Several of our customers build assembly and packing machines, and they keep asking for a ready-made linear module: one straight, covered axis with a powered carriage that they bolt their tooling to. It always lies flat. The catalogue will list 300 mm of stroke, 88 kg on the carriage, 500 mm/s and 694 N of continuous push. It should reach full speed in 0.2 s and come back to a spot within ±0.02 mm. The load's centre of mass may sit 100 mm above the mounting face. Count on one out-and-back stroke every three seconds for 20,000 hours. If a controller runs it into the end at full speed, no metal may hit metal. Dirt falling from above must stay off the drive and guides, and greasing has to work with covers and load on.

It goes into bays made for modules 135 mm wide, with nothing sticking out sideways. Keep it under 90 mm high, 820 mm long with the motor, and 11 kg, because one fitter lifts it in. Frames have M6 bolts in two rows 98 mm apart at 120 mm pitch, plus two 8 mm dowels 360 mm apart on the centre line. Some have M5 threads instead, rows 40 mm apart, and can only be bolted from above. Tooling plates, up to 160 mm wide, take four M6 on 104 mm along the travel by 122 mm across, with two 6 mm dowels midway, 122 mm apart. The motor is the servo everyone stocks: 400 W, 200 V, 3,000 rpm, 1.27 N m (3.82 peak), 112 mm long, 60 mm square flange, 50 mm pilot, four M5 on a 70 mm circle, shaft 14 by 30 mm. End and home signals leave at 24 V through one five-pin M12 connector.

We'd make 1,200 a year and need a works cost under €650 without the motor. We have the usual machine shop with sheet metal, welding and assembly, and regular suppliers for castings, mouldings, profiles, forgings, electronics, coatings and standard parts.

## Design

**What 88 kg asks of the drive**

Full speed in 0.2 s is 2.5 m/s². With the carriage and the turning parts' share I count about 113 kg, so the ramp takes 113 × 2.5 = 283 N. The 694 N push is the harder demand. The load cases for the guides are a hard stop at the motor's peak and, beyond that, a run into the end stops.

A toothed belt is the first thing to try. On a 30 mm pulley, 694 N needs 694 × 0.015 = 10.4 N m, so the 1.27 N m motor needs a reducer of more than 8:1. The motor would also lie across the travel, and motor plus shaft alone measure 142 mm in a 135 mm bay. A right-angle gearbox would cure that, at a price, and belt stretch would still work against ±0.02 mm. I take a ball screw, coupled directly.

The lead follows from the catalogue figures. At 3,000 rpm a 10 mm lead gives 500 mm/s, and at 87% efficiency 1.27 × 2π × 0.87 / 0.01 = 694 N. A 5 mm lead would run at only 250 mm/s; a 20 mm lead would push only 347 N. A rolled 16 × 10 screw is enough, and a ground one would spend the cost target on accuracy that nobody asks for. Its root is 13.2 mm and its span between bearings 497 mm. With both ends taken as pinned, it buckles at about 12.5 kN against a peak thrust of 2.08 kN, and whirls at about 6,500 rpm.

The motor goes in line. Beside the body it breaks the width; underneath, 60 mm of motor breaks the height. In line, the length adds up to 476 mm between the bearing housings, 113 mm of housings, 23.5 mm of cap beyond them, an 8 mm plate and 115 mm of motor with its screw heads: 735.5 mm. The motor's 60 mm flange fixes the screw's axis at 30.5 mm, which leaves 0.5 mm under the motor. Cap and end plate have the same gap, so only the base bears on the frame.

**Guides and carriage**

Two 15 mm profile rails stand 80 mm apart with the screw between them. At a hard stop the load slows at 2,080 / 113 = 18.4 m/s². That is 1,620 N acting 149.5 mm above the screw, or 242 N m. With one block a rail, each block would take 121 N m over its 23 mm steel body, at least 5.3 kN at each end, more than half of its 9.4 kN static rating. Four short blocks, 70 mm apart along the travel, see 1.73 kN each from the moment and 0.22 kN from the weight. The 460 mm rails still hold the blocks when the end stops are fully squeezed.

The carriage passes its load around the cover: two wings rise outside a fixed top cover to the load face at 80 mm. The cover's top is at 76 mm and its screw heads end at 78.75 mm, so a flat tooling plate clears them. A steel sealing band would also keep out dust blown from the side, but it wears and adds cost, and the need is only for falling dirt. The cover reaches 53.5 mm from the centre line and the rails end at 47.5 mm. The slots beside it stay open, about 20 mm wide.

**Four profiles and two housings**

Base, carriage and both kinds of cover have constant sections, and 1,200 a year is about 700 m of base profile. The base's section is about 1,870 mm², so it weighs 1,870 × 585 × 2.7 × 10⁻⁶ = 3.0 kg. Milled from a 135 × 40 bar it would start at 8.5 kg. Cost and mass both choose 6063-T6 extrusions, milled where guides, housings and tooling sit. One rail lies against a milled shoulder; the other stands 0.3 mm off its shoulder and is set to the carriage, so the two do not fight.

Two milled 6061-T6 housings stand on the same seats as the rails, so one cut sets the height of both screw and guides. The motor-end housing takes all the thrust in two 12 × 28 × 8 angular contact bearings, back to back. A turned steel retainer clamps their outer rings; ground collars and a slotted lock nut clamp the inner ones. The far bearing floats, with room to slide as the screw warms.

The housing's spigot and the motor's pilot enter the same 50 mm bore in the end plate, which lines up motor and screw. A double disc coupling, rated 5 N m against the 3.82 N m peak, takes up the rest. I give the nut a 28.5 mm hole for its 28 mm body, and clamp its flange where the screw centres it.

**Running into the end**

The limit sensors trip 1 mm outside the stroke, and the buffers wait 8 mm further on. From 500 mm/s, peak force stops 113 kg in 113 × 0.25 / (2 × 2,080) = 6.8 mm, and a 2 ms delay adds 1 mm. If the controller keeps pushing, a pair of moulded polyurethane buffers has to take 14 J of motion and about 17 J from the motor. They have 10 mm before metal meets, and I expect them to need 8.

**Wiring and grease**

Nothing electric rides on the carriage, so no cable moves. A bent steel flag passes three slot sensors in the base. They conduct while lit, so a broken lead reads as tripped. Their leads lie in a groove under foam pads and plug into a small board under a moulded hood; one lead goes on to the M12 socket in the end plate. The motor's leads turn back along its side and end in plugs within the 135 mm. An earth strap joins the motor's case to a bare seat on the anodised end plate.

Elbow nipples on the four blocks point outward and 30° up through the slots, 8.5 mm past the carriage's ends. The nut's nipple looks toward one slot, for a coupler on a long 10 mm pipe.

**Putting it together**

The datum rail goes on first, then sensors and leads, then blocks and carriage. The second rail is screwed down as the carriage runs along it. Screw and nut pass through the carriage, and the housings slide over the screw's ends before they are dowelled and bolted. The nut's flange screws are driven through holes in the far housing. Coupling, board, end plate, hood and motor follow; a window in the drive housing reaches the lock nut's set screw and one coupling clamp, and a driver hole reaches the other. Covers and cap come last. For service with a tooling plate on, the cap comes off and the top cover slides out between the wings.

**Check against the brief**

- Stroke 300 mm: met, as 443 mm between the buffers less 125 mm of carriage leaves 318 mm. Speed 500 mm/s: met, at the motor's full rated speed.
- 0.2 s ramp: met, 283 N of 694 N.
- 88 kg, centre 100 mm up: met by calculation, 1.95 kN of 9.4 kN static on the worst block at a hard stop. A run into the buffers, at about 8 kN, roughly doubles that and is to be tested.
- 694 N push: missed. That is the force at the nut; friction in guides and bearings comes off it, and how much is to be tested. A shorter lead would cost the 500 mm/s, so this is a question for the buyer: may the catalogue list the push measured at the carriage, or is the full 694 N worth a stronger motor than the stocked one? The model still has the stocked motor.
- ±0.02 mm: to be tested. One encoder count is 1 µm, but the nut's axial play counts too, and the model sets no limit on it yet: the order must call for a nut without play. The screw also grows 5 µm per kelvin at the far end, so the test must run warm.
- 20,000 hours, about 14,400 km: met by calculation for the screw, and for the guides if the push acts at the mounting face. The screw's 10.8 kN rating gives some 38,000 km at constant full push. With that push at the mounting face, a block carries 0.46 kN of its 5.35 kN rating: (5.35 / 0.46)³ × 50 = 79,000 km. A constant full push 100 mm higher would load it with 0.96 kN and leave only some 8,700 km. That stays open: the buyer must say how high the tooling pushes, and at 100 mm the blocks must be rated at least 6.4 kN. The bearing pair's life is to be tested, and worked out first: 1.44 × 10⁹ turns at full push need a rating 11.3 times the equivalent load, and the contact angle isn't specified yet.
- No metal contact: to be tested, with the load at its full height, when the block screws pull hardest and the turning parts add to the thrust on the screw.
- Falling dirt: met for screw and rails, which the cover overhangs by 6 mm. Dirt can drop through the slots onto the sensors, which then read as tripped until cleaned; shielded or inductive ones must cure that. Side-blown dust gets in.
- Greasing: to be tested. At mid-stroke a 16 mm coupler fits under plates up to 160 mm wide, but it passes the side cover by only 0.3 mm and the wings by 0.5 mm, so the nipples' angle matters and must be set with a gauge.
- Width 135 mm, height 80 mm of 90, length 735.5 mm of 820: met. Mass: about 9.8 kg of 11 by estimate, to be weighed.
- Frame, tooling, motor and M12 interfaces: met, with M6 at 98 × 120 mm and dowels at 360 mm below, M6 at 104 × 122 mm and dowels at 122 mm above, and a 50 mm bore and 70 mm circle for the motor. The M5 rows are 40 mm apart; the buyer must confirm their 120 mm pitch. The M5 bolts need the top cover off.
- €650: not costed; suppliers' prices and shop hours must be added up before release. Extrusions, the rolled screw, the direct drive and open slots serve it.

There is no brake and the screw runs back, so this version must not be mounted upright.

design.py (build123d, millimetres) builds the pieces and their assembly, and ends with product, the parts list, where each made piece names the folder of its shop programs. Its other words: bodies: what moves as one, the first standing still; joins: how the copies of a body hold; joints: a tree, each at 0 in the pose drawn; flexible: thin and springy; couples: gears, screws, belts and cables; cables: drawn only; order: each copy with the way it comes from, and how far; show: about six seconds of the product at work; stands: false if it is held, hung or bolted down; mounted: what a wall, door or bench holds; carries: the load of its use; yearly: how many are made in a year; spec: the ratings, loads, sizes and flows of such a product; drives: what moves each axis; tools: tool points with their payload; unit: two parts of one bought reducer or screw; tolerances: datums, sizes and fits that matter, by piece. Part 1 of 2:

FILE: design.py
"""Semi-enclosed ball-screw linear module: 135 wide, 300 stroke, 400 W servo in line."""
import math

from build123d import *


# x runs along the travel toward the motor, from the middle of the rails; z is the height above the base's underside.
UP, DOWN, TO_MOTOR, TO_CAP = (0, 0, 1), (0, 0, -1), (1, 0, 0), (-1, 0, 0)
SIDES = (-1, 1)
LOW, HIGH = (Align.CENTER, Align.CENTER, Align.MIN), (Align.CENTER, Align.CENTER, Align.MAX)

# Metric screws (ISO 4762) and their holes
PITCH = {3: 0.5, 4: 0.7, 5: 0.8, 6: 1, 12: 1, 16: 1.5}
CLEAR = {3: 3.4, 4: 4.5, 5: 5.5}
COUNTERBORE = {3: 6, 4: 8, 5: 10}
HEAD_D = {3: 5.5, 4: 7, 5: 8.5}
KEY = {3: 2.5, 4: 3, 5: 4}
RUN_OUT = 3  # pitches of drilled hole under a blind thread
LEAD_IN = 0.5
SLIP = 0.02  # a spigot is this much under its bore

# Outline of the body, shared by the cap, the covers and the end plate
HALF_W = 67.5
WALL_Z = 45
SHOULDER = (51, 70.5)
SHOULDER_R = 4
CROWN_Y, TOP_Z = 32, 76
LIFT = 0.5  # cap, end plate and motor flange stand this far off the machine, so that only the base bears on it
OUTLINE = [(HALF_W, 0), (HALF_W, WALL_Z), SHOULDER, (CROWN_Y, TOP_Z)]
SEAM_Z = 10.5
AXIS_Z = 30 + LIFT  # the motor stands in line with the centred screw, which the nut and the 60 flange keep from lying lower

# Travel
STROKE = 300
TRAVEL_MAX = 148.5
TRAVEL_MIN = TRAVEL_MAX - STROKE
LIMIT_OVER = 1  # the limit sensors trip this far outside the range
BRAKING = 8  # from a limit to the buffers: 113 kg with the rotor's share stop from 500 mm/s in 6.8 at peak force, after 2 ms of delay

# Guides: low profile rail 15, and short blocks with one row of screws each
RAIL_Y, RAIL_L, RAIL_W, RAIL_H, RAIL_WAIST = 40, 460, 15, 12.5, 11
RAIL_PITCH, RAIL_HOLES, RAIL_SINK_D, RAIL_SINK, RAIL_CAP_T = 60, 8, 7.5, 5.3, 1.1
RAIL_XS = [(k - (RAIL_HOLES - 1) / 2) * RAIL_PITCH for k in range(RAIL_HOLES)]
BLOCK_X, BLOCK_L, BLOCK_STEEL_L, BLOCK_W, BLOCK_H, BLOCK_GAP = 35, 40, 23, 34, 24, 4.5
BLOCK_HOLES, BLOCK_THREAD, BLOCK_PORT_Z = 26, 6, 18
FLOAT = 0.3  # the near rail stands this far off its shoulder, and is set to the carriage

# Base: hollow extrusion
BASE_X, BASE_L = -279.5, 585
BASE_MID = BASE_X + BASE_L / 2  # the underside's holes lie evenly about it, and its threads between the sensor pockets
FLOOR_Z, CHANNEL_Y, SEAT_Z, LEDGE_Z = 5, 27, 25, 27.5
DATUM_Y = RAIL_Y + RAIL_W / 2
GROOVE_Y, GROOVE_Z = 53.5, 9  # way of the sensor leads and the flag
UPSTAND_Y, UPSTAND_T, UPSTAND_Z = 61.5, 4, 40
VOID_Y, VOID_W, VOID_Z, VOID_H = 37, 12, 10, 11
MOUNT_Y, MOUNT_PITCH, MOUNT_THREAD = 49, 120, 9
MOUNT_HOLES = [(BASE_MID + k * MOUNT_PITCH, s * MOUNT_Y, 0) for s in SIDES for k in range(-2, 3)]
BOLT_Y, BOLT_SINK = 20, 1.5  # M5 cap screws bolt the module down from above; their heads pass under the keel
BOLT_HOLES = [(BASE_MID + (k + 0.5) * MOUNT_PITCH, s * BOLT_Y, FLOOR_Z) for s in SIDES for k in range(-2, 2)]
LOCATOR_X, LOCATOR_D, LOCATOR_SLOT = 180, 8, 4  # an H7 hole and a slot for the machine's dowels

# Side and top covers
SIDE_T, SIDE_TOP = 2, (65.2, 48)
SIDE_LINE_Z, SIDE_LINE_DEEP = 35.5, 0.2
SIDE_X = BASE_MID
SIDE_SCREW_XS = (-240, 249)  # from the cover's middle
SIDE_HEAD_D, SIDE_SCREW_L = 4.5, 6
COVER_X, COVER_L, COVER_T = -290.5, 596, 2
COVER_EDGE_Y, COVER_EDGE_Z, COVER_LIP = 53.5, 64.5, 2.5
COVER_SCREW_XS, COVER_SCREW_Y, COVER_THREAD = (-276, 245), 21, 10
COVER_HOLE_D = 6

# Carriage
CARRIAGE_L, TABLE_Z = 125, 80
UNDER_Z = SEAT_Z + BLOCK_H
WING_Y, WING_LIP, WING_LIP_Z, WING_KNEE_Z = 56, 0.5, 76.5, 65
DECK_Z, HUMP_Y, HUMP_Z = 58, 32, 67
KEEL_Y, KEEL_Z, KEEL_BEVEL, PAD_STEP = 22, 10, 6, 4
PAD_Y, PAD_PLAY = RAIL_Y - BLOCK_W / 2, 0.5  # the far blocks lie against their shoulder; the near ones have play
LOAD_X, LOAD_Y, LOAD_THREAD, LOAD_DOWEL_D, LOAD_DOWEL_DEEP = 52, 61, 12, 6, 10
WING_HOLE_Z, WING_THREAD = 67, 6
BLOCK_SCREW_Z = 56
BLOCK_SCREWS = [(i * BLOCK_X, s * RAIL_Y + k * BLOCK_HOLES / 2, BLOCK_SCREW_Z) for i in SIDES for s in SIDES for k in SIDES]
LOAD_HOLES = [(i * LOAD_X, s * LOAD_Y, TABLE_Z) for s in SIDES for i in SIDES]
LOAD_DOWELS = [(0, s * LOAD_Y, TABLE_Z) for s in SIDES]
TUNNEL_D, NUT_SEAT_D, NUT_SEAT_L = 24, 28.5, 48  # the nut has room to centre on the screw before its flange is clamped

# Ball screw 16 x 10 with ends for 12 mm fixed and 10 mm floating supports, nut to DIN 69051 form B
SCREW_X, SCREW_D, SCREW_LEAD, SCREW_L = 231, 16, 10, 480
TRACK_PCD, TRACK_R = 16.6, 1.7  # for balls of 3.175
JOURNAL_D, JOURNAL_L, JOURNAL_THREAD, STUB_D, STUB_L = 12, 36, 14, 10, 15
TAIL_D, TAIL_L, CLIP_GROOVE_D, CLIP_GROOVE_W = 10, 11, 9.6, 1.1
TAIL_KEY, TAIL_KEY_DEEP = 5, 6  # a hexagon key holds the screw while the lock nut is tightened
NUT_D, NUT_L, NUT_FLANGE_D, NUT_FLANGE_T, NUT_FLATS, NUT_PCD = 28, 57, 48, 10, 40, 38
NUT_X, NUT_THREAD = -CARRIAGE_L / 2, 12

# Five elbow nipples look out through the side slots, and take grease at mid-stroke with covers and load on
GUN_D = 16  # a grease gun's coupler, on a pipe of 10
NIPPLE_THREAD, NIPPLE_FLATS, NIPPLE_RISE, NIPPLE_TURN = 5.5, 9, 8, 30  # the nut's is turned from the cap toward the far slot
NIPPLE_X, NIPPLE_Z = NUT_X - NUT_FLANGE_T / 2, AXIS_Z + NUT_FLATS / 2
NIPPLE_RELIEF_D, NIPPLE_RELIEF_Z = 16, NIPPLE_Z - 0.5  # room in the carriage for its hexagon
ELBOW_THREAD, ELBOW_FLATS, ELBOW_RISE, ELBOW_TURN = 5, 7, 16, 30  # the blocks' stand out past the carriage's ends, and are turned up from level
ELBOW_X = BLOCK_X + BLOCK_L / 2

# Bearings 7001 (fixed pair) and 6000 (floating), with what clamps them
BEARING_W, FIXED_D, FLOATING_D, INNER_RING = 8, 28, 26, 5.1
COLLAR_D, COLLAR_L, COLLAR_BORE = 17, 5, 12.05
BEARING_X = SCREW_X + COLLAR_L
RETAINER_X = BEARING_X + 2 * BEARING_W
RETAINER_D, RETAINER_T, RETAINER_NOSE, RETAINER_PCD, RETAINER_GAP = 41, 5, 2.5, 35, 0.7  # a matched pair may be 0.5 under its width
ABUT_D = 23.5  # lip and retainer touch the outer rings only
LOCK_X = RETAINER_X + COLLAR_L
LOCK_D, LOCK_L, LOCK_NOSE, LOCK_SET_AT, LOCK_SLOT_W, LOCK_SLOT_DEEP = 22, 8, 0.5, 5, 3, 2

# Housings: one T section on the rail seats, each with x = 0 on the face toward the carriage
HOUSING_Y, HOUSING_Z, HOUSING_TOP, FOOT_Y, FOOT_Z = 26, 6, TOP_Z - COVER_T, 47, 35
FOOT_SINK, DOWEL_D, DOWEL_L, DOWEL_SLOT, DOWEL_THREAD = 5.3, 5, 16, 1, 6
DOWEL_DEEP = DOWEL_L - (FOOT_Z - SEAT_Z)  # a dowel stops on the floor of its hole, flush with the foot
DOWEL_PRESS_D = 4.98  # undersize reamer: an m6 dowel is 0.014 to 0.032 tight
DRIVE_X, DRIVE_L, DRIVE_SCREW_XS, DRIVE_DOWEL_X = 233, 73, (8, 51), 21
CHAMBER_D, SPIGOT_L = 42, 3
CHAMBER_X = RETAINER_X + RETAINER_NOSE - RETAINER_GAP - DRIVE_X
WINDOW_X, WINDOW_L, WINDOW_W, WINDOW_R, WINDOW_Z = 42, 36, 32, 6.5, 42
ACCESS_D = 7  # holes for a straight driver
IDLE_X, IDLE_L, IDLE_SCREW_XS, IDLE_DOWEL_X = -243, 40, (-12, -31), -21.5
IDLE_SEAT_L, IDLE_THROUGH_D = 13, 22
IDLE_STEP, IDLE_STEP_Z = 5, 50.8  # under the buffers the face stands back, clear of the nut's screws
IDLE_POCKET_D, IDLE_POCKET_L = 18, 8  # the nut's nipple runs into it as the buffers give
IDLE_POCKET = (0, 0, NIPPLE_Z + NIPPLE_RISE)

# Buffers of 55 Shore D: a pair takes the 14 J of 113 kg at full speed and the 17 J that the motor's peak adds in 8 of its 10 mm
BUFFER_D, BUFFER_L, BUFFER_BORE, BUFFER_FLOOR, BUFFER_Y, BUFFER_Z, BUFFER_THREAD = 16, 20, 7.6, 6.4, 18, 58.5, 9
BUFFER_STEP = TRAVEL_MAX + LIMIT_OVER + BRAKING + CARRIAGE_L / 2 + BUFFER_L - DRIVE_X  # their seat lies this far back in the drive housing
BUFFER_STEP_Z = 48.5
SHOULDER_D, SHOULDER_L = 4, 6  # the screw's shoulder seats on the housing and leaves the floor a little squeezed
IDLE_BUFFERS, DRIVE_BUFFERS = ([(x, s * BUFFER_Y, BUFFER_Z) for s in SIDES] for x in (0, BUFFER_STEP))

# End plate
PLATE_X, PLATE_T, PLATE_SINK, PLATE_THREAD = DRIVE_X + DRIVE_L, 8, 4.3, 10
PLATE_SCREWS = [(s * y, z) for s in SIDES for y, z in ((41, 30), (21, 66))]
EARTH_AT, LUG_T, LUG_L, WASHER_T = (52, 46), 0.8, 12, 0.9  # seat and thread are masked from the anodising
SOCKET_AT, SOCKET_THREAD, SOCKET_TAIL, SOCKET_CUP = (-41, 50), 16, 15, 4  # M12 A socket to IEC 61076-2-101

# Servo motor, from its flange face
MOTOR_X = PLATE_X + PLATE_T
FLANGE_T, PILOT_D, PILOT_L, MOTOR_PCD, SHAFT_D, SHAFT_L = 8.5, 50, 3, 70, 14, 30
MOTOR_W = 60
MOTOR_FLAT, MOTOR_RIB, STATOR_END, BOLT_END, BELL_END, MOTOR_L = 38, 3, 52, 62, 82, 112
ENCODER_W, ENCODER_STEP = 57, 1
OUTLET_X, OUTLET_L, OUTLET_Y, OUTLET_Z, OUTLET_H = 90, 20, 42, 6, 31  # the leads' outlet on the far side grips their sheaths
MOTOR_EARTH, MOTOR_EARTH_THREAD = (42, MOTOR_W / 2, -12), 8
ROTOR_D, ROTOR_X, ROTOR_L = 28, 14, 56
PLUG_X, PLUG_L, POWER_PLUG_Y, POWER_PLUG_W, ENCODER_PLUG_Y, ENCODER_PLUG_W = 386, 24, 61, 12, 45, 14

# Double disc coupling: it takes 0.18 of offset, and spigot, pilot, bearing seat and the shafts' run-out add up to 0.1 at most
COUPLING_X, COUPLING_D, HUB_L, DISC_GAP, CENTRE_L, CLAMP_Y, CLAMP_SEAT = 268, 34, 12, 3, 8, 11.5, 3.5
HUB_XS = (COUPLING_X + HUB_L / 2, COUPLING_X + 1.5 * HUB_L + 2 * DISC_GAP + CENTRE_L)
CLAMP_ACCESS = (HUB_XS[1] - DRIVE_X, CLAMP_Y, HOUSING_TOP)

# End cap, with x = 0 on the base's end
CAP_L, CAP_R, CAP_WALL, DRAFT = 27, 10, 2.2, 1
CAP_NOTCH, SHUT_OFF = 11.5, 4  # the top cover reaches this far in; the notch's floor slopes by this angle
CAP_SCREW_Y, CAP_SCREW_Z, CAP_SINK_D, CAP_SINK, CAP_BOSS_D, CAP_THREAD = 49, 20, 9, 5, 9.6, 10
SLEEVE_D, SLEEVE_BORE, CAP_WASHER_D, CAP_WASHER_T, CAP_SCREW_L = 6, 4.3, 8, 0.8, 30  # steel sleeves carry the screws' clamp force
LABEL_W, LABEL_H, LABEL_Z, KNOCKOUT_W, RECESS = 64, 25, 43.5, 44, 0.3

SENSOR_Y, SENSOR_Z, SENSOR_L, SENSOR_W, SENSOR_H, SENSOR_FOOT, SENSOR_GAP = -54.6, 16, 24, 13.2, 12, 3.2, 6
SENSOR_HOLE_X, SENSOR_HOLE_Y, SENSOR_LEAD_Y, SENSOR_THREAD, POCKET_END, POCKET_R = 8, 3.9, -3, 6, 15.5, 4.5
REBATE_Y, REBATE_Z, REBATE_W, REBATE_OVER = -51.5, 21.5, 6, 18  # the flag's way, past both limits to the end of the buffers' stroke
KEEPER_XS, KEEPER_Z, KEEPER_L, KEEPER_H = (-115, -15, 200), 14.5, 20, 6  # foam pads keep the leads under the flag in any mounting

# Sensor flag, with x = 0 on the carriage's end
FLAG_T, FLAG_R, FLAG_L, FLAG_Z, FLAG_INNER_Y, FLAG_BLADE_Y = 2, 2, 52.5, 50, -27, -55.5
FLAG_NECK = ELBOW_X + ELBOW_RISE + GUN_D / 2 + 1 + NUT_X  # the deck begins beyond the grease gun's way
FLAG_NECK_Y, FLAG_TAB_Z, FLAG_TIP_X = -40, 66.5, -6.5
FLAG_SKIRT_Z, FLAG_TIP_Z, FLAG_TIP_L, FLAG_THREAD = 38, 23.5, 26, 8
FLAG_HOLES, FLAG_HOLE_D = [(-36, 58), (-31, 62.5)], 3.2  # ISO 273 fine: the screws clock the blade into the sensors' gap
FAR_LIMIT_X = NUT_X + FLAG_TIP_X - FLAG_TIP_L + TRAVEL_MIN - LIMIT_OVER
HOME_X = FAR_LIMIT_X + 44
NEAR_LIMIT_X = NUT_X + FLAG_TIP_X + TRAVEL_MAX + LIMIT_OVER
SENSOR_XS = (FAR_LIMIT_X, HOME_X, NEAR_LIMIT_X)
SENSOR_HOLES = [(x + i * SENSOR_HOLE_X, SENSOR_Y + SENSOR_HOLE_Y, SENSOR_Z) for x in SENSOR_XS for i in SIDES]

# Sensor junction: a board on the motor housing's near foot, under a black hood on the end plate
HOOD_L, HOOD_W, HOOD_Z, HOOD_TOP, HOOD_WALL = 41, 27, 35.5, 61, 1.6
SNOUT_AT, SNOUT_D, SNOUT_L = (-46, 52), 12, 11
SNOUT_SLIT = 7.6  # snout and end wall are open below, so that the hood drops over the plugged leads
HOOD_EARS, EAR_D, EAR_T, INSERT_D, INSERT_L = [(-36, 63.5), (-57, 41)], 8, 6, 4, 4  # screws from outside draw brass inserts against the plate
BOARD_X, BOARD_L, BOARD_W, BOARD_T, SPACER_D, SPACER_L = 286, 37, 21, 1.6, 6, 3
BOARD_HOLES, BOARD_HOLE_D = [(-14.5, 6.5), (9, 6.5)], 3.2
SENSOR_HEADERS, SOCKET_HEADER, HEADER_H = [(-13, -6), (-4, -6), (5, -6)], (-2.75, 6), 6
BOARD_Z = FOOT_Z + SPACER_L
BOARD_POSTS = [(BOARD_X + u, SOCKET_AT[0] + v) for u, v in BOARD_HOLES]
POST_HOLES = [(x - DRIVE_X, y, SEAT_Z) for x, y in BOARD_POSTS]


def diagonal(pcd, centre=AXIS_Z):
    """Four places on the diagonals of a bolt circle."""
    reach = pcd / 2 * math.cos(math.radians(45))
    return [(i * reach, centre + k * reach) for i, k in ((1, 1), (-1, 1), (-1, -1), (1, -1))]


def on_seats(xs, z, origin=0):
    """Places on both rail seats' centre lines."""
    return [(origin + x, s * RAIL_Y, z) for s in SIDES for x in xs]


FOOT_SCREW_XS = [IDLE_X + x for x in IDLE_SCREW_XS] + [DRIVE_X + x for x in DRIVE_SCREW_XS]
FOOT_DOWEL_XS = [IDLE_X + IDLE_DOWEL_X, DRIVE_X + DRIVE_DOWEL_X]
CAP_HOLES = [(BASE_X, s * CAP_SCREW_Y, CAP_SCREW_Z) for s in SIDES]
UPSTAND_HOLES = {s: [(SIDE_X - s * x, s * (UPSTAND_Y + UPSTAND_T), SIDE_LINE_Z) for x in SIDE_SCREW_XS] for s in SIDES}
WING_HOLES = {s: [(i * BLOCK_X, s * HALF_W, WING_HOLE_Z) for i in SIDES] for s in SIDES}


# ---------------------------------------------------------------- features

def both_sides(far, near=None):
    """A closed outline from its +y half, and from its -y half where that differs."""
    return [*far, *[(-y, *rest) for y, *rest in reversed(near or far)]]


def rounded_outline(corners):
    """A sketch through corners (u, v) or (u, v, radius)."""
    with BuildSketch() as sketch:
        with BuildLine():
            Polyline(*[c[:2] for c in corners], close=True)
        make_face()
        for u, v, radius in [c for c in corners if len(c) == 3]:
            fillet(sketch.vertices().sort_by_distance((u, v, 0))[0], radius)
    return sketch.sketch


def facing(spot, out):
    """A place whose z axis points along out."""
    return Plane(origin=spot, x_dir=(0, 1, 0) if out[0] else (1, 0, 0), z_dir=out).location


def bore(spots, out, d, depth, lead_in=0):
    """Flat-bottomed holes into a face that looks along out."""
    with Locations(*[facing(spot, out) for spot in spots]):
        Cylinder(d / 2, depth, align=HIGH, mode=Mode.SUBTRACT)
        if lead_in:
            Cone(d / 2, d / 2 + lead_in, lead_in, align=HIGH, mode=Mode.SUBTRACT)


def tapped(spots, out, size, depth):
    """Blind threads with their drilled run-out."""
    bore(spots, out, size, depth)
    bore(spots, out, size - PITCH[size], depth + RUN_OUT * PITCH[size])


def taper(spots, out, d, length, angle, mode=Mode.ADD):
    """Drafted bosses or pins, d across at the spots and narrowing along out."""
    with Locations(*[facing(spot, out) for spot in spots]):
        Cone(d / 2, d / 2 - length * math.tan(math.radians(angle)), length, align=LOW, mode=mode)


def slab(x0, x1, y0, y1, z0, z1, mode=Mode.ADD):
    with Locations((x0, y0, z0)):
        Box(x1 - x0, y1 - y0, z1 - z0, align=Align.MIN, mode=mode)


# ---------------------------------------------------------------- extruded pieces

def base_section(stock=0):
    """The base's profile; stock lies on the underside, the rail seats and their shoulders."""
    def half(shoulder):
        return [(HALF_W, -stock), (HALF_W, SEAM_Z, 0.5), (UPSTAND_Y + UPSTAND_T, SEAM_Z), (UPSTAND_Y + UPSTAND_T, UPSTAND_Z, 0.5),
                (UPSTAND_Y, UPSTAND_Z, 0.5), (UPSTAND_Y, GROOVE_Z, 1), (GROOVE_Y, GROOVE_Z, 1), (GROOVE_Y, LEDGE_Z, 0.5), (shoulder, LEDGE_Z),
                (shoulder, SEAT_Z + stock), (CHANNEL_Y, SEAT_Z + stock), (CHANNEL_Y, FLOOR_Z, 2)]
    with BuildSketch() as section:
        add(rounded_outline(both_sides(half(DATUM_Y - stock), None if stock else half(DATUM_Y + FLOAT))))
        with Locations(*[(s * VOID_Y, VOID_Z) for s in SIDES]):
            RectangleRounded(VOID_W, VOID_H, 1, mode=Mode.SUBTRACT)
    return section.sketch


def make_base():
    with BuildPart() as base:
        with BuildSketch(Plane.YZ.offset(BASE_X)):
            add(base_section())
        extrude(amount=BASE_L)
        into_void = SEAT_Z - VOID_Z
        bore(on_seats(RAIL_XS, SEAT_Z), UP, 4, into_void)
        bore(on_seats(FOOT_SCREW_XS, SEAT_Z), UP, 5, into_void)
        bore([(x, RAIL_Y, SEAT_Z) for x in FOOT_DOWEL_XS], UP, DOWEL_D, DOWEL_DEEP, LEAD_IN)
        bore([(x, RAIL_Y, SEAT_Z) for x in FOOT_DOWEL_XS], UP, DOWEL_D - 0.2, DOWEL_DEEP + 1)
        with BuildSketch(Plane.XY.offset(SEAT_Z)):  # the far dowel places a housing; the near one squares it in a slot
            with Locations(*[(x, -RAIL_Y) for x in FOOT_DOWEL_XS]):
                SlotCenterToCenter(DOWEL_SLOT, DOWEL_D, rotation=90)
        extrude(amount=-DOWEL_DEEP, mode=Mode.SUBTRACT)
        with BuildSketch(Plane.XY.offset(SENSOR_Z)):  # sensor pockets, open toward the groove
            with Locations(*[(x, -DATUM_Y - FLOAT) for x in SENSOR_XS]):
                RectangleRounded(2 * POCKET_END, SENSOR_W, POCKET_R, align=(Align.CENTER, Align.MAX))
        extrude(amount=SENSOR_H, mode=Mode.SUBTRACT)
        with BuildSketch(Plane.XY.offset(REBATE_Z)):
            with Locations(((FAR_LIMIT_X + NEAR_LIMIT_X) / 2, REBATE_Y - REBATE_W / 2)):
                SlotCenterToCenter(NEAR_LIMIT_X - FAR_LIMIT_X + 2 * REBATE_OVER, REBATE_W)
        extrude(amount=LEDGE_Z - REBATE_Z, mode=Mode.SUBTRACT)
        tapped(SENSOR_HOLES, UP, 3, SENSOR_THREAD)
        tapped(MOUNT_HOLES, DOWN, 6, MOUNT_THREAD)
        bore(BOLT_HOLES, UP, COUNTERBORE[5], BOLT_SINK)
        bore(BOLT_HOLES, UP, CLEAR[5], FLOOR_Z)
        bore([(BASE_MID + LOCATOR_X, 0, 0)], DOWN, LOCATOR_D, FLOOR_Z, LEAD_IN)
        with BuildSketch():
            with Locations((BASE_MID - LOCATOR_X, 0)):
                SlotCenterToCenter(LOCATOR_SLOT, LOCATOR_D)
        extrude(amount=FLOOR_Z, mode=Mode.SUBTRACT)
        tapped(CAP_HOLES, TO_CAP, 4, CAP_THREAD)
        for s in SIDES:
            bore(UPSTAND_HOLES[s], (0, s, 0), 3, UPSTAND_T)
    return base.part


def side_cover_section():
    """The near side cover: a bevelled top, a stiffening rib, a drill line, and a chamfer at the seam."""
    inner, (top_y, top_z), line = HALF_W - SIDE_T, SIDE_TOP, SIDE_LINE_DEEP
    corners = [(inner, SEAM_Z), (HALF_W - LEAD_IN, SEAM_Z), (HALF_W, SEAM_Z + LEAD_IN),
               (HALF_W, SIDE_LINE_Z - line), (HALF_W - line, SIDE_LINE_Z), (HALF_W, SIDE_LINE_Z + line),
               (HALF_W, WALL_Z, 1), (top_y, top_z, 0.4), (top_y - 1.6, top_z - 1.2, 0.4), (inner, WALL_Z - 0.7),
               (inner, UPSTAND_Z + 2.3), (UPSTAND_Y + 1, UPSTAND_Z + 2.3, 0.5), (UPSTAND_Y + 1, UPSTAND_Z + 0.5, 0.5), (inner, UPSTAND_Z + 0.5)]
    return rounded_outline([(-y, *rest) for y, *rest in reversed(corners)])


def make_side_cover():
    with BuildPart() as cover:
        with BuildSketch(Plane.YZ):
            add(side_cover_section())
        extrude(amount=BASE_L / 2, both=True)
        bore([(x, -HALF_W, SIDE_LINE_Z) for x in SIDE_SCREW_XS], (0, -1, 0), CLEAR[3], SIDE_T, (SIDE_HEAD_D - CLEAR[3]) / 2)
    return cover.part


def top_cover_section():
    """A flat crown, sloping flanks and a down-turned lip at each edge."""
    shoulder_y, shoulder_z = SHOULDER
    return rounded_outline(both_sides([
        (CROWN_Y - 0.3, TOP_Z - COVER_T), (shoulder_y - 1.2, shoulder_z - 1.7, SHOULDER_R - COVER_T),
        (COVER_EDGE_Y - COVER_T, COVER_EDGE_Z + COVER_LIP - 0.6), (COVER_EDGE_Y - COVER_T, COVER_EDGE_Z, 0.4), (COVER_EDGE_Y, COVER_EDGE_Z, 0.4),
        (COVER_EDGE_Y, COVER_EDGE_Z + COVER_LIP), (shoulder_y, shoulder_z, SHOULDER_R), (CROWN_Y, TOP_Z)]))


COVER_HOLES = [(x - COVER_X, s * COVER_SCREW_Y, TOP_Z) for x in COVER_SCREW_XS for s in SIDES]


def make_top_cover():
    with BuildPart() as cover:
        with BuildSketch(Plane.YZ):
            add(top_cover_section())
        extrude(amount=COVER_L)
        bore(COVER_HOLES, UP, COVER_HOLE_D, COVER_T)
    return cover.part


def carriage_section(stock=0):
    """Keel, deck and wings; stock lies on the block pads, their shoulders and the wings' tops."""
    def half(shoulder):
        ramp = UNDER_Z - PAD_STEP - (PAD_Y - KEEL_Y)  # a lead-in for the blocks
        return [(KEEL_Y - KEEL_BEVEL, KEEL_Z, 2), (KEEL_Y, KEEL_Z + KEEL_BEVEL, 2), (KEEL_Y, ramp), (shoulder, ramp + shoulder - KEEL_Y),
                (shoulder, UNDER_Z - stock), (HALF_W, UNDER_Z - stock), (HALF_W, TABLE_Z + stock), (WING_Y - WING_LIP, TABLE_Z + stock),
                (WING_Y - WING_LIP, WING_LIP_Z), (WING_Y, WING_LIP_Z - WING_LIP), (WING_Y, WING_KNEE_Z, 2),
                (WING_Y - WING_KNEE_Z + DECK_Z, DECK_Z, 2), (HUMP_Y + HUMP_Z - DECK_Z, DECK_Z, 2), (HUMP_Y, HUMP_Z, 2)]
    with BuildSketch() as section:
        add(rounded_outline(both_sides(half(PAD_Y + stock), None if stock else half(PAD_Y - PAD_PLAY))))
        with Locations((0, AXIS_Z)):
            Circle(TUNNEL_D / 2, mode=Mode.SUBTRACT)
    return section.sketch


def make_carriage():
    with BuildPart() as carriage:
        with BuildSketch(Plane.YZ):
            add(carriage_section())
        extrude(amount=CARRIAGE_L / 2, both=True)
        tapped(LOAD_HOLES, UP, 6, LOAD_THREAD)
        bore(LOAD_DOWELS, UP, LOAD_DOWEL_D, LOAD_DOWEL_DEEP, LEAD_IN)
        bore(LOAD_DOWELS, UP, LOAD_DOWEL_D - 0.2, LOAD_DOWEL_DEEP + 1)
        bore(BLOCK_SCREWS, DOWN, COUNTERBORE[4], TABLE_Z - BLOCK_SCREW_Z)  # the outer ones flute the wings
        bore(BLOCK_SCREWS, UP, CLEAR[4], BLOCK_SCREW_Z - UNDER_Z)
        for s in SIDES:
            tapped(WING_HOLES[s], (0, s, 0), 4, WING_THREAD)
        bore([(NUT_X, 0, AXIS_Z)], TO_CAP, NUT_SEAT_D, NUT_SEAT_L, LEAD_IN)
        bore([(NIPPLE_X, 0, HUMP_Z)], UP, NIPPLE_RELIEF_D, HUMP_Z - NIPPLE_RELIEF_Z)
        tapped([(NUT_X, y, z) for y, z in diagonal(NUT_PCD)], TO_CAP, 5, NUT_THREAD)
        tapped([(NUT_X, y, z) for y, z in FLAG_HOLES], TO_CAP, 3, FLAG_THREAD)
    return carriage.part


# ---------------------------------------------------------------- milled and turned pieces

def housing_blank(x0, x1, screw_xs, dowel_x, cover_x):
    """What both housings share: the T section, its foot screws and dowels, and the threads for the cover."""
    slab(x0, x1, -HOUSING_Y, HOUSING_Y, HOUSING_Z, HOUSING_TOP)
    slab(x0, x1, -FOOT_Y, FOOT_Y, SEAT_Z, FOOT_Z)
    bore(on_seats(screw_xs, FOOT_Z), UP, COUNTERBORE[5], FOOT_SINK)
    bore(on_seats(screw_xs, FOOT_Z), UP, CLEAR[5], FOOT_Z - SEAT_Z)
    bore(on_seats([dowel_x], FOOT_Z), UP, DOWEL_PRESS_D, FOOT_Z - SEAT_Z, LEAD_IN)
    tapped([(cover_x, s * COVER_SCREW_Y, HOUSING_TOP) for s in SIDES], UP, 5, COVER_THREAD)


def make_drive_housing():
    with BuildPart() as housing:
        with BuildSketch(Plane.YZ.offset(DRIVE_L)):  # the spigot shares the end plate's bore with the motor's pilot
            with Locations((0, AXIS_Z)):
                Circle((PILOT_D - SLIP) / 2)
        extrude(amount=SPIGOT_L)
        chamfer(housing.edges().sort_by(Axis.X)[-1], LEAD_IN)
        split(bisect_by=Plane.XY.offset(HOUSING_Z))
        housing_blank(0, DRIVE_L, DRIVE_SCREW_XS, DRIVE_DOWEL_X, COVER_SCREW_XS[1] - DRIVE_X)
        slab(0, BUFFER_STEP, -HOUSING_Y, HOUSING_Y, BUFFER_STEP_Z, HOUSING_TOP, Mode.SUBTRACT)
        tapped(DRIVE_BUFFERS, TO_CAP, 3, BUFFER_THREAD)
        bore([(DRIVE_L + SPIGOT_L, 0, AXIS_Z)], TO_MOTOR, CHAMBER_D, DRIVE_L + SPIGOT_L - CHAMBER_X, LEAD_IN)
        bore([(CHAMBER_X, 0, AXIS_Z)], TO_MOTOR, FIXED_D, DRIVE_X + CHAMBER_X - BEARING_X, LEAD_IN)
        bore([(0, 0, AXIS_Z)], TO_CAP, ABUT_D, CHAMBER_X, LEAD_IN)
        bore([(0, y, z) for y, z in diagonal(RETAINER_PCD)], TO_CAP, CLEAR[3], CHAMBER_X)
        with BuildSketch(Plane.XY.offset(WINDOW_Z)):  # a key reaches the coupling and the lock nut's set screw through it
            with Locations((WINDOW_X, 0)):
                RectangleRounded(WINDOW_L, WINDOW_W, WINDOW_R)
        extrude(amount=HOUSING_TOP - WINDOW_Z, mode=Mode.SUBTRACT)
        bore([CLAMP_ACCESS], UP, ACCESS_D, HOUSING_TOP - WINDOW_Z)
        tapped([(DRIVE_L, y, z) for y, z in PLATE_SCREWS], TO_MOTOR, 4, PLATE_THREAD)
        bore(POST_HOLES, DOWN, 3, FOOT_Z - SEAT_Z)
    return housing.part


def make_floating_housing():
    with BuildPart() as housing:
        housing_blank(-IDLE_L, 0, IDLE_SCREW_XS, IDLE_DOWEL_X, COVER_SCREW_XS[0] - IDLE_X)
        tapped(IDLE_BUFFERS, TO_MOTOR, 3, BUFFER_THREAD)
        slab(-IDLE_STEP, 0, -FOOT_Y, FOOT_Y, HOUSING_Z, IDLE_STEP_Z, Mode.SUBTRACT)
        bore([(-IDLE_STEP, 0, AXIS_Z)], TO_MOTOR, FLOATING_D, IDLE_SEAT_L, LEAD_IN)  # deeper than the bearing, which slides as the screw warms
        bore([(0, 0, AXIS_Z)], TO_MOTOR, IDLE_THROUGH_D, IDLE_L)
        bore([(0, y, z) for y, z in diagonal(NUT_PCD)], TO_MOTOR, ACCESS_D, IDLE_L)  # in line with the nut's flange screws
        bore([IDLE_POCKET], TO_MOTOR, IDLE_POCKET_D, IDLE_POCKET_L)
    return housing.part


PLATE_CORNERS = both_sides([(HALF_W, LIFT, 0.5), (HALF_W, WALL_Z, 1), (*SHOULDER, SHOULDER_R), (CROWN_Y, TOP_Z, 1)])


def make_end_plate():
    with BuildPart() as plate:
        with BuildSketch(Plane.YZ):
            add(rounded_outline(PLATE_CORNERS))
        extrude(amount=PLATE_T)
        bore([(PLATE_T, 0, AXIS_Z)], TO_MOTOR, PILOT_D, PLATE_T, LEAD_IN)
        bore([(0, 0, AXIS_Z)], TO_CAP, PILOT_D, LEAD_IN, LEAD_IN)
        for spots, d, depth in ((diagonal(MOTOR_PCD), 5, PLATE_T), (PLATE_SCREWS, CLEAR[4], PLATE_T), (PLATE_SCREWS, COUNTERBORE[4], PLATE_SINK),
                                ([SOCKET_AT], SOCKET_THREAD, PLATE_T), ([EARTH_AT], 4, PLATE_T),
                                (HOOD_EARS, CLEAR[3], PLATE_T), (HOOD_EARS, COUNTERBORE[3], PLATE_SINK)):
            bore([(PLATE_T, y, z) for y, z in spots], TO_MOTOR, d, depth)
    return plate.part


def make_bearing_retainer():
    with BuildPart() as retainer:
        Cylinder((FIXED_D - 0.2) / 2, RETAINER_NOSE, align=LOW)
        chamfer(retainer.edges().sort_by(Axis.Z)[0], 0.3)
        with Locations((0, 0, RETAINER_NOSE)):
            Cylinder(RETAINER_D / 2, RETAINER_T, align=LOW)
        chamfer(retainer.edges().filter_by(GeomType.CIRCLE).group_by(SortBy.RADIUS)[-1], 0.3)
        Hole(ABUT_D / 2)
        with Locations(*diagonal(RETAINER_PCD, 0)):
            Hole(3 / 2)
    return retainer.part


def make_spacer_collar():
    with BuildPart() as collar:
        Cylinder(COLLAR_D / 2, COLLAR_L, align=LOW)
        Hole(COLLAR_BORE / 2)
        chamfer(collar.edges().filter_by(GeomType.CIRCLE), 0.3)
    return collar.part


# ---------------------------------------------------------------- moulded and sheet pieces, board

def cap_form(inset):
    """The cap's drafted, round-edged form, inset from its outside."""
    with BuildPart() as form:
        for depth in (0, CAP_L - inset):
            with BuildSketch(Plane.YZ.offset(-depth)):
                Polygon(*both_sides(OUTLINE), align=None)
                if inset or depth:
                    offset(amount=-inset - depth * math.tan(math.radians(DRAFT)), kind=Kind.INTERSECTION)
        loft(ruled=True)
        fillet(form.faces().sort_by(Axis.X)[0].edges().sort_by(Axis.Z)[1:], CAP_R - inset)
        if inset:
            fillet(form.faces().sort_by(Axis.Z)[0].edges().filter_by(lambda edge: edge.center().X < -1), 1)
        else:
            ridges = [form.edges().sort_by_distance((x, s * y, z))[0] for s in SIDES for x, y, z in ((-CAP_NOTCH, *SHOULDER), (3 - CAP_L, SHOULDER[0] - 2, SHOULDER[1] - 3))]
            fillet(ridges, SHOULDER_R)
            split(bisect_by=Plane.XY.offset(LIFT).rotated((0, DRAFT, 0)))
    return form.part


def cap_outside():
    """The solid cap with its label field, cable knock-out, seam lines and screw pockets."""
    with BuildPart() as outside:
        add(cap_form(0))
        with BuildSketch(Plane.YZ.offset(-CAP_L)):
            with Locations((0, LABEL_Z)):
                RectangleRounded(LABEL_W, LABEL_H, 2)
            RectangleRounded(KNOCKOUT_W, 2 * SEAM_Z, 2)
        extrude(amount=RECESS, mode=Mode.SUBTRACT)
        with BuildSketch(Plane.YZ):
            with Locations(*[(s * HALF_W, SEAM_Z) for s in SIDES]):
                RegularPolygon(0.7, 4)
        extrude(amount=-CAP_L, mode=Mode.SUBTRACT)
        taper([(-CAP_L, s * CAP_SCREW_Y, CAP_SCREW_Z) for s in SIDES], TO_MOTOR, CAP_SINK_D, CAP_SINK, DRAFT, Mode.SUBTRACT)
    return outside.part


def cap_notch(reach=HALF_W):
    """The room that the top cover's end takes."""
    floor = COVER_EDGE_Z - 0.2
    with BuildPart() as notch:
        with BuildSketch(Plane.XZ):
            Polygon((-CAP_NOTCH, floor), (0, floor - CAP_NOTCH * math.tan(math.radians(SHUT_OFF))), (0, floor + reach), (-CAP_NOTCH, floor + reach), align=None)
        extrude(amount=reach, both=True)
    return notch.part


def make_end_cap():
    def at(x):
        return [(x, s * CAP_SCREW_Y, CAP_SCREW_Z) for s in SIDES]
    with BuildPart() as cap:
        add(cap_outside())
        add(cap_form(CAP_WALL), mode=Mode.SUBTRACT)
        add(cap_notch(), mode=Mode.SUBTRACT)
        seat = CAP_SINK - CAP_L
        taper(at(CAP_WALL - CAP_L), TO_MOTOR, CAP_SINK_D + 3.6, CAP_SINK, DRAFT)  # hollow pillars bear on the base's end
        taper(at(0), TO_CAP, CAP_BOSS_D, -seat, -0.6)
        taper(at(-CAP_L), TO_MOTOR, CAP_SINK_D, CAP_SINK, DRAFT, Mode.SUBTRACT)
        taper(at(seat), TO_MOTOR, SLEEVE_D + 0.3, -seat, -0.6, Mode.SUBTRACT)
    return cap.part


def hood_form(inset):
    """The hood with its snout, inset from its outside; it is open below and toward the end plate."""
    y, slope = SOCKET_AT[0], math.tan(math.radians(3))
    with BuildPart() as form:
        for depth in (0, HOOD_L - inset):
            lean, rise = inset + depth * math.tan(math.radians(DRAFT)), depth * slope
            with BuildSketch(Plane.YZ.offset(-depth)):
                with Locations((y, HOOD_Z + rise)):
                    Rectangle(HOOD_W - 2 * lean, HOOD_TOP - HOOD_Z - lean - rise, align=(Align.CENTER, Align.MIN))
        loft(ruled=True)
        fillet(form.faces().sort_by(Axis.Z)[-1].edges().sort_by(SortBy.LENGTH)[-2:], 2.5 - inset)
        if inset:
            taper([(inset - HOOD_L, *SNOUT_AT)], TO_CAP, SNOUT_D - 2 * inset, SNOUT_L + inset, DRAFT)
            for depth in (HOOD_L - inset, HOOD_L + SNOUT_L):
                with BuildSketch(Plane.YZ.offset(-depth)):
                    with Locations(SNOUT_AT):
                        Rectangle(SNOUT_SLIT - 2 * (depth - HOOD_L) * slope, SNOUT_AT[1] - HOOD_Z - depth * slope, align=(Align.CENTER, Align.MAX))
            loft(ruled=True)
        else:
            taper([(-HOOD_L, *SNOUT_AT)], TO_CAP, SNOUT_D, SNOUT_L, DRAFT)
    return form.part


def insert_pins():
    """The cored holes that the hood's inserts are melted into."""
    with BuildPart() as pins:
        taper([(0, y, z) for y, z in HOOD_EARS], TO_CAP, INSERT_D, EAR_T, 0.6)
    return pins.part


def make_junction_hood():
    with BuildPart() as hood:
        add(hood_form(0))
        taper([(0, y, z) for y, z in HOOD_EARS], TO_CAP, EAR_D, EAR_T, DRAFT)
        add(hood_form(HOOD_WALL), mode=Mode.SUBTRACT)
        add(insert_pins(), mode=Mode.SUBTRACT)
    return hood.part


def make_buffer():
    with BuildPart() as buffer:
        taper([(0, 0, BUFFER_L)], DOWN, BUFFER_D, BUFFER_L, DRAFT)
        taper([(0, 0, BUFFER_FLOOR)], UP, BUFFER_BORE, BUFFER_L - BUFFER_FLOOR, -DRAFT, Mode.SUBTRACT)
        taper([(0, 0, 0)], UP, SHOULDER_D + 0.2, BUFFER_FLOOR, -DRAFT, Mode.SUBTRACT)
    return buffer.part


def make_sensor_flag():
    under, outer = FLAG_Z - FLAG_T, FLAG_R + FLAG_T
    with BuildPart() as flag:
        with BuildSketch(Plane.YZ.offset(-FLAG_L)):  # deck and skirt
            add(rounded_outline([(FLAG_INNER_Y, FLAG_Z), (FLAG_BLADE_Y, FLAG_Z, outer), (FLAG_BLADE_Y, FLAG_SKIRT_Z),
                                 (FLAG_BLADE_Y + FLAG_T, FLAG_SKIRT_Z), (FLAG_BLADE_Y + FLAG_T, under, FLAG_R), (FLAG_INNER_Y, under)]))
        extrude(amount=FLAG_L - FLAG_NECK)
        slab(FLAG_TIP_X - FLAG_TIP_L, FLAG_TIP_X, FLAG_BLADE_Y, FLAG_BLADE_Y + FLAG_T, FLAG_TIP_Z, FLAG_SKIRT_Z)  # blade
        with BuildSketch(Plane.XZ.offset(-FLAG_INNER_Y)):  # neck, and tab on the carriage's end
            add(rounded_outline([(-FLAG_NECK, under), (0, under, outer), (0, FLAG_TAB_Z), (-FLAG_T, FLAG_TAB_Z), (-FLAG_T, FLAG_Z, FLAG_R), (-FLAG_NECK, FLAG_Z)]))
        extrude(amount=FLAG_INNER_Y - FLAG_NECK_Y)
        bore([(0, y, z) for y, z in FLAG_HOLES], TO_MOTOR, FLAG_HOLE_D, FLAG_T)
    return flag.part


def make_junction_board():
    with BuildPart() as board:
        with BuildSketch():
            Rectangle(BOARD_L, BOARD_W)
            with Locations(*BOARD_HOLES):
                Circle(BOARD_HOLE_D / 2, mode=Mode.SUBTRACT)
        extrude(amount=BOARD_T)
    return board.part


# ---------------------------------------------------------------- bought pieces

def rail_section(play=0):
    w, waist, h = RAIL_W / 2 + play, RAIL_WAIST / 2 + play, RAIL_H
    return rounded_outline(both_sides([(w, -play), (w, 0.4 * h), (waist, 0.55 * h), (waist, 0.65 * h), (w, 0.8 * h), (w, 0.95 * h + play), (w - 0.05 * h, h + play)]))


def make_guide_rail():
    with BuildPart() as rail:
        with BuildSketch(Plane.YZ):
            add(rail_section())
        extrude(amount=RAIL_L / 2, both=True)
        with Locations(*[(x, 0, RAIL_H) for x in RAIL_XS]):
            CounterBoreHole(CLEAR[4] / 2, RAIL_SINK_D / 2, RAIL_SINK)
    return rail.part


def make_guide_block():
    with BuildPart() as block:
        slab(-BLOCK_STEEL_L / 2, BLOCK_STEEL_L / 2, -BLOCK_W / 2, BLOCK_W / 2, BLOCK_GAP, BLOCK_H)
        chamfer(block.edges().filter_by(Axis.X).group_by(Axis.Z)[-1], 0.5)
        for length, inset in ((BLOCK_L - 4, 0.5), (BLOCK_L, 1)):  # return caps and end seals
            slab(-length / 2, length / 2, inset - BLOCK_W / 2, BLOCK_W / 2 - inset, BLOCK_GAP, BLOCK_H - 2 * inset)
        with BuildSketch(Plane.YZ):
            add(rail_section(0.05))
        extrude(amount=BLOCK_L / 2, both=True, mode=Mode.SUBTRACT)
        bore([(0, k * BLOCK_HOLES / 2, BLOCK_H) for k in SIDES], UP, 4, BLOCK_THREAD)
        bore([(BLOCK_L / 2, 0, BLOCK_PORT_Z)], TO_MOTOR, 4, ELBOW_THREAD + 1.5)
    return block.part


def make_rail_cap():
    with BuildPart() as cap:
        Cylinder((RAIL_SINK_D + 0.06) / 2, RAIL_CAP_T, align=HIGH)
    return cap.part


def make_ball_screw():
    """Along z from the fixed bearing's shoulder: the ball thread above, the journal and the stub below."""
    turns = SCREW_L // SCREW_LEAD - 1
    land = (SCREW_L - turns * SCREW_LEAD) / 2
    with BuildPart() as track:
        with BuildSketch(Plane.XZ):
            with Locations((TRACK_PCD / 2, 0)):
                Circle(TRACK_R)
        sweep(path=Edge.make_helix(SCREW_LEAD, SCREW_LEAD, TRACK_PCD / 2), is_frenet=True)
    with BuildPart() as turn:
        Cylinder(SCREW_D / 2, SCREW_LEAD, align=LOW, rotation=(0, 0, 90))
        with Locations((0, 0, -SCREW_LEAD / 2), (0, 0, SCREW_LEAD / 2)):
            add(track.part, mode=Mode.SUBTRACT)
    with BuildPart() as screw:
        with Locations((0, 0, 0), (0, 0, SCREW_L - land)):
            Cylinder(SCREW_D / 2, land, align=LOW)
        Cylinder(JOURNAL_D / 2, JOURNAL_L, align=HIGH)
        Cylinder(STUB_D / 2, JOURNAL_L + STUB_L, align=HIGH)
        with Locations((0, 0, SCREW_L)):
            Cylinder(TAIL_D / 2, TAIL_L, align=LOW)
        ends = screw.edges().filter_by(GeomType.CIRCLE).sort_by(Axis.Z)
        chamfer([ends[0], ends[-1]], LEAD_IN)
        with BuildSketch(Plane.XY.offset(SCREW_L + BEARING_W)):
            Circle(TAIL_D)
            Circle(CLIP_GROOVE_D / 2, mode=Mode.SUBTRACT)
        extrude(amount=CLIP_GROOVE_W, mode=Mode.SUBTRACT)
        with BuildSketch(Plane.XY.offset(SCREW_L + TAIL_L)):
            RegularPolygon(TAIL_KEY / 2, 6, major_radius=False)
        extrude(amount=-TAIL_KEY_DEEP, mode=Mode.SUBTRACT)
        with Locations(*[(0, 0, land + k * SCREW_LEAD) for k in range(turns)]):
            add(turn.part)
    return screw.part


def make_ball_nut():
    """Along z from the flange's seat; the flat with the grease port faces +y."""
    with BuildPart() as nut:
        with BuildSketch():
            Circle(NUT_FLANGE_D / 2)
            Rectangle(NUT_FLANGE_D, NUT_FLATS, mode=Mode.INTERSECT)
            with Locations(*diagonal(NUT_PCD, 0), *[(s * NUT_PCD / 2, 0) for s in SIDES]):
                Circle(CLEAR[5] / 2, mode=Mode.SUBTRACT)
        extrude(amount=-NUT_FLANGE_T)
        Cylinder((NUT_D - SLIP) / 2, NUT_L - NUT_FLANGE_T, align=LOW)
        chamfer(nut.edges().sort_by(Axis.Z)[-1], 0.8)
        Hole(SCREW_D / 2)
        with Locations((0, 0, -NUT_FLANGE_T), (0, 0, NUT_L - NUT_FLANGE_T)):  # seats of the wipers
            Cylinder(SCREW_D / 2 + 3, 2, mode=Mode.SUBTRACT)
        port = [(0, NUT_FLATS / 2, -NUT_FLANGE_T / 2)]
        bore(port, (0, 1, 0), 6, NIPPLE_THREAD + 2)
        bore(port, (0, 1, 0), 3, NUT_FLATS / 2)
    return nut.part


def elbow_nipple(size, thread_l, flats, rise):
    """The thread points down from z = 0, and the cone head of DIN 71412 along +x."""
    foot = flats / 2
    with BuildPart() as nipple:
        Cylinder(size / 2, thread_l, align=HIGH)
        chamfer(nipple.edges().sort_by(Axis.Z)[0], size / 10)
        with BuildSketch():
            RegularPolygon(foot, 6, major_radius=False, rotation=30)
        extrude(amount=rise + foot)
        with BuildSketch(Plane.XY.offset(rise)):
            Polygon((0, 0), (foot + 7.5, 0), (foot + 7.5, 1.6), (foot + 4.9, 3.25), (foot + 3.8, 3.25), (foot + 2.8, 2.45), (foot + 1.4, 2.45), (foot, 3), (0, 3), align=None)
        revolve(axis=Axis((0, 0, rise), TO_MOTOR))
        bore([(0, 0, -thread_l)], DOWN, 0.4 * size, thread_l + rise)
    return nipple.part


def make_grease_nipple():
    """DIN 71412 C, M6."""
    return elbow_nipple(6, NIPPLE_THREAD, NIPPLE_FLATS, NIPPLE_RISE)


def make_block_nipple():
    return elbow_nipple(4, ELBOW_THREAD, ELBOW_FLATS, ELBOW_RISE)


def ring_between(bore_d, outer_d, width, edge=0):
    """A bearing's ring, or a plain spacer."""
    with BuildPart() as ring:
        Cylinder(outer_d / 2, width, align=LOW)
        if edge:
            chamfer(ring.edges().filter_by(GeomType.CIRCLE), edge)
        Hole(bore_d / 2)
    return ring.part


def sealed_outer_ring(inner_d, outer_d):
    """A bearing's outer ring, with its balls and recessed seals as one solid."""
    with BuildPart() as ring:
        add(ring_between(inner_d + 0.1, outer_d, BEARING_W, 0.3))
        with Locations((0, 0, 0), (0, 0, BEARING_W)):
            Cylinder(outer_d / 2 - 2.5, 0.6, mode=Mode.SUBTRACT)
    return ring.part


def make_fixed_bearing_inner_ring():
    return ring_between(JOURNAL_D, JOURNAL_D + INNER_RING, BEARING_W)


def make_fixed_bearing_outer_ring():
    return sealed_outer_ring(JOURNAL_D + INNER_RING, FIXED_D)


def make_floating_bearing_inner_ring():
    return ring_between(TAIL_D, TAIL_D + INNER_RING, BEARING_W)


def make_floating_bearing_outer_ring():
    return sealed_outer_ring(TAIL_D + INNER_RING, FLOATING_D)


def make_board_spacer():
    return ring_between(BOARD_HOLE_D, SPACER_D, SPACER_L)


def make_cap_sleeve():
    return ring_between(SLEEVE_BORE, SLEEVE_D, CAP_L - CAP_SINK, 0.2)


def make_hood_insert():
    with BuildPart() as insert:
        Cylinder(INSERT_D / 2, INSERT_L, align=HIGH)
        Hole(3 / 2)
    return insert.part


def make_lock_nut():
    """M12 x 1, with the slots of DIN 981 KM1; their socket, 28 across, comes in through the coupling's chamber."""
    with BuildPart() as nut:
        with BuildSketch(Plane.XY.offset(LOCK_NOSE)):
            Circle(LOCK_D / 2)
            with PolarLocations(LOCK_D / 2, 4, 45):
                Rectangle(2 * LOCK_SLOT_DEEP, LOCK_SLOT_W, mode=Mode.SUBTRACT)
        extrude(amount=LOCK_L - LOCK_NOSE)
        Cylinder(COLLAR_D / 2, LOCK_NOSE, align=LOW)
        Hole(JOURNAL_D / 2)
        bore([(0, LOCK_D / 2, LOCK_SET_AT)], (0, 1, 0), 3, LOCK_D / 2)
    return nut.part

def make_circlip():
    """DIN 471, 10 x 1."""
    inner = CLIP_GROOVE_D / 2
    with BuildPart() as clip:
        with BuildSketch():
            with Locations((0, 0.4)):
                Circle(inner + 1.4)
            with Locations((0, -3)):
                Rectangle(8.4, inner + 3, align=(Align.CENTER, Align.MAX))
            Circle(inner + 3.3, mode=Mode.INTERSECT)
            Circle(inner, mode=Mode.SUBTRACT)
            Rectangle(2.4, 2 * inner, align=(Align.CENTER, Align.MAX), mode=Mode.SUBTRACT)
            with Locations((-2.7, -6), (2.7, -6)):
                Circle(0.75, mode=Mode.SUBTRACT)
        extrude(amount=1)
    return clip.part


def make_coupling_hub(bore_d):
    """A slit hub about the x axis; an upright screw across the slit draws it shut."""
    with BuildPart() as hub:
        with BuildSketch(Plane.YZ):
            Circle(COUPLING_D / 2)
            Circle(bore_d / 2, mode=Mode.SUBTRACT)
        extrude(amount=HUB_L / 2, both=True)
        chamfer(hub.edges().filter_by(GeomType.CIRCLE), LEAD_IN)
        slab(-HUB_L / 2, HUB_L / 2, 0, COUPLING_D / 2, -0.5, 0.5, Mode.SUBTRACT)
        bore([(0, CLAMP_Y, CLAMP_SEAT)], DOWN, 6, COUPLING_D / 2)
        bore([(0, CLAMP_Y, 0)], DOWN, CLEAR[3], CLAMP_SEAT)
        bore([(0, CLAMP_Y, 0)], UP, 3, COUPLING_D / 2)
    return hub.part


def make_coupling_discs():
    """The centre ring between two disc packs, each with two bushes toward the ring and two toward its hub."""
    with BuildPart() as discs:
        with BuildSketch(Plane.YZ):
            Circle(COUPLING_D / 2)
            Circle(SHAFT_D / 2 + 1, mode=Mode.SUBTRACT)
        extrude(amount=CENTRE_L / 2, both=True)
        for end in SIDES:
            pack = Plane.YZ.offset(end * (CENTRE_L + DISC_GAP) / 2)
            with BuildSketch(pack):
                Circle(COUPLING_D / 2 - 0.5)
                Circle(SHAFT_D / 2 + 1, mode=Mode.SUBTRACT)
            extrude(amount=0.4, both=True)
            for way in SIDES:
                with BuildSketch(pack):
                    with PolarLocations(12.5, 2, 45 * way * end):
                        Circle(3)
                extrude(amount=way * DISC_GAP / 2)
    return discs.part


def fluted_square(width):
    """A motor section with a rounded rib in the flute of each corner."""
    w, h, f = width / 2, MOTOR_W / 2, MOTOR_FLAT / 2
    step = f + MOTOR_RIB
    corner = [(w, f), (step, f), (step, step, 2), (f, step), (f, h)]
    return rounded_outline(both_sides([(y, -z, *rest) for y, z, *rest in reversed(corner)] + corner))


def make_motor_stator():
    with BuildPart() as case:
        slab(0, FLANGE_T, -MOTOR_W / 2, MOTOR_W / 2, -MOTOR_W / 2, MOTOR_W / 2)
        fillet(case.edges().filter_by(Axis.X), 5)
        with BuildSketch(Plane.YZ.offset(FLANGE_T)):
            add(fluted_square(MOTOR_W))
        extrude(amount=BOLT_END - FLANGE_T)
        with BuildSketch(Plane.YZ.offset(STATOR_END)):  # bosses of the bell
            with GridLocations(MOTOR_W - 11, MOTOR_W - 11, 2, 2):
                Circle(4.8)
        extrude(amount=BOLT_END - STATOR_END)
        with BuildSketch(Plane.YZ.offset(BOLT_END)) as bell:
            Rectangle(MOTOR_W, MOTOR_W)
            chamfer(bell.vertices(), 4.2)
        extrude(amount=BELL_END - BOLT_END)
        with BuildSketch(Plane.YZ):
            Circle((PILOT_D - SLIP) / 2)
        extrude(amount=-PILOT_L)
        chamfer(case.edges().sort_by(Axis.X)[0], LEAD_IN)
        bore([(0, y, z) for y, z in diagonal(MOTOR_PCD, 0)], TO_CAP, CLEAR[5], BELL_END)  # a straight key reaches the flange's screws through the bell
        bore([MOTOR_EARTH], (0, 1, 0), 4, MOTOR_EARTH_THREAD)
        bore([(-PILOT_L, 0, 0)], TO_CAP, SHAFT_D + 0.1, PILOT_L + BELL_END)
        bore([(ROTOR_X - 1, 0, 0)], TO_CAP, ROTOR_D + 1, ROTOR_L + 2)
    return case.part


def make_motor_encoder():
    with BuildPart() as encoder:
        with BuildSketch(Plane.YZ.offset(BELL_END)):
            with Locations((0, ENCODER_STEP)):
                add(fluted_square(ENCODER_W))
        extrude(amount=MOTOR_L - BELL_END)
        with BuildSketch(Plane.XZ.offset(-OUTLET_Y)):
            with Locations((OUTLET_X + OUTLET_L / 2, OUTLET_Z)):
                RectangleRounded(OUTLET_L, OUTLET_H, 2)
        extrude(amount=OUTLET_Y - MOTOR_FLAT / 2)
        with BuildSketch(Plane.YZ.offset(MOTOR_L)):  # heads of its screws
            with GridLocations(ENCODER_W - 6, MOTOR_FLAT - 8, 2, 2):
                Circle(2.5)
                RegularPolygon(1.2, 6, mode=Mode.SUBTRACT)
        extrude(amount=3)
    return encoder.part


def make_motor_rotor():
    with BuildPart() as rotor:
        with BuildSketch(Plane.YZ.offset(-SHAFT_L)):
            Circle(SHAFT_D / 2)
        extrude(amount=SHAFT_L + BELL_END - 1)
        chamfer(rotor.edges().sort_by(Axis.X)[0], LEAD_IN)
        with BuildSketch(Plane.YZ.offset(ROTOR_X)):
            Circle(ROTOR_D / 2)
        extrude(amount=ROTOR_L)
    return rotor.part


def make_lead_plug(width, rows):
    """A latched square plug; its lead enters at x = 0."""
    with BuildPart() as plug:
        slab(0, PLUG_L, -width / 2, width / 2, 0, width)
        chamfer(plug.edges().filter_by(Axis.X), 0.8)
        slab(8, PLUG_L - 2, -2, 2, width, width + 2)
        with BuildSketch(Plane.YZ.offset(PLUG_L)):
            with Locations((0, width / 2)), GridLocations(4.2, 4.2, rows, rows):
                Circle(1.5)
        extrude(amount=-8, mode=Mode.SUBTRACT)
    return plug.part


def make_slot_sensor():
    with BuildPart() as sensor:
        with BuildSketch():
            RectangleRounded(SENSOR_L, SENSOR_W, 1.5)
            with Locations(*[(i * SENSOR_HOLE_X, SENSOR_HOLE_Y) for i in SIDES]):
                Circle(CLEAR[3] / 2, mode=Mode.SUBTRACT)
        extrude(amount=SENSOR_FOOT)
        Box(6, SENSOR_W, SENSOR_H, align=LOW)
        with Locations((0, 0, SENSOR_FOOT + 1)):
            Box(6, SENSOR_GAP, SENSOR_H, align=LOW, mode=Mode.SUBTRACT)
    return sensor.part


def make_lead_keeper():
    """As fitted: squeezed by a third into the groove, its adhesive face on the upstand."""
    with BuildPart() as keeper:
        Box(KEEPER_L, UPSTAND_Y - GROOVE_Y, KEEPER_H, align=LOW)
    return keeper.part


def make_sensor_socket():
    """M12 A, five poles, screwed in from the front; the flange's seat lies on z = 0."""
    pins = [(0, 0), *diagonal(5.5, 0)]
    with BuildPart() as socket:
        Cylinder(10, 4, align=LOW)
        chamfer(socket.edges().sort_by(Axis.Z)[-1], 0.4)
        Box(20, 18, 4, align=LOW, mode=Mode.INTERSECT)  # flats for the spanner
        Cylinder(SOCKET_THREAD / 2, SOCKET_TAIL, align=HIGH)
        with BuildSketch(Plane.XY.offset(4)):
            Circle(6)
            Circle(4.2, mode=Mode.SUBTRACT)
            with Locations((0, 4.2)):  # keyway
                Rectangle(0.9, 1.4)
            with Locations(*pins):
                Circle(0.5)
        extrude(amount=-9, mode=Mode.SUBTRACT)
        with Locations(*[(u, v, -SOCKET_TAIL) for u, v in pins]):
            Cylinder(0.7, SOCKET_CUP, align=HIGH)
    return socket.part


def make_earth_lug():
    """DIN 46234, 4 - 2.5."""
    with BuildPart() as lug:
        with BuildSketch():
            Circle(4)
            Rectangle(4, LUG_L - 1, align=(Align.CENTER, Align.MAX))
            Circle(2.15, mode=Mode.SUBTRACT)
        extrude(amount=LUG_T)
        with Locations(facing((0, -LUG_L, 2.3), (0, 1, 0))):
            Cylinder(2.2, 5, align=LOW)
    return lug.part


def make_earth_lock_washer():
    """DIN 127 B, M4, pressed flat."""
    with BuildPart() as washer:
        add(ring_between(4.1, 7.6, WASHER_T))
        slab(0, 4, -0.3, 0.3, 0, WASHER_T, Mode.SUBTRACT)
    return washer.part


def shank(size, length, key, key_top, key_depth):
    """A screw's shank under z = 0, and the hexagon socket in its head."""
    Cylinder(size / 2, length - 0.12 * size, align=HIGH)
    with Locations((0, 0, -length)):
        Cone(0.38 * size, size / 2, 0.12 * size, align=LOW)
    with BuildSketch(Plane.XY.offset(key_top)) as socket:
        RegularPolygon(key / 2, 6, major_radius=False)
    extrude(socket.sketch, amount=-key_depth, mode=Mode.SUBTRACT)
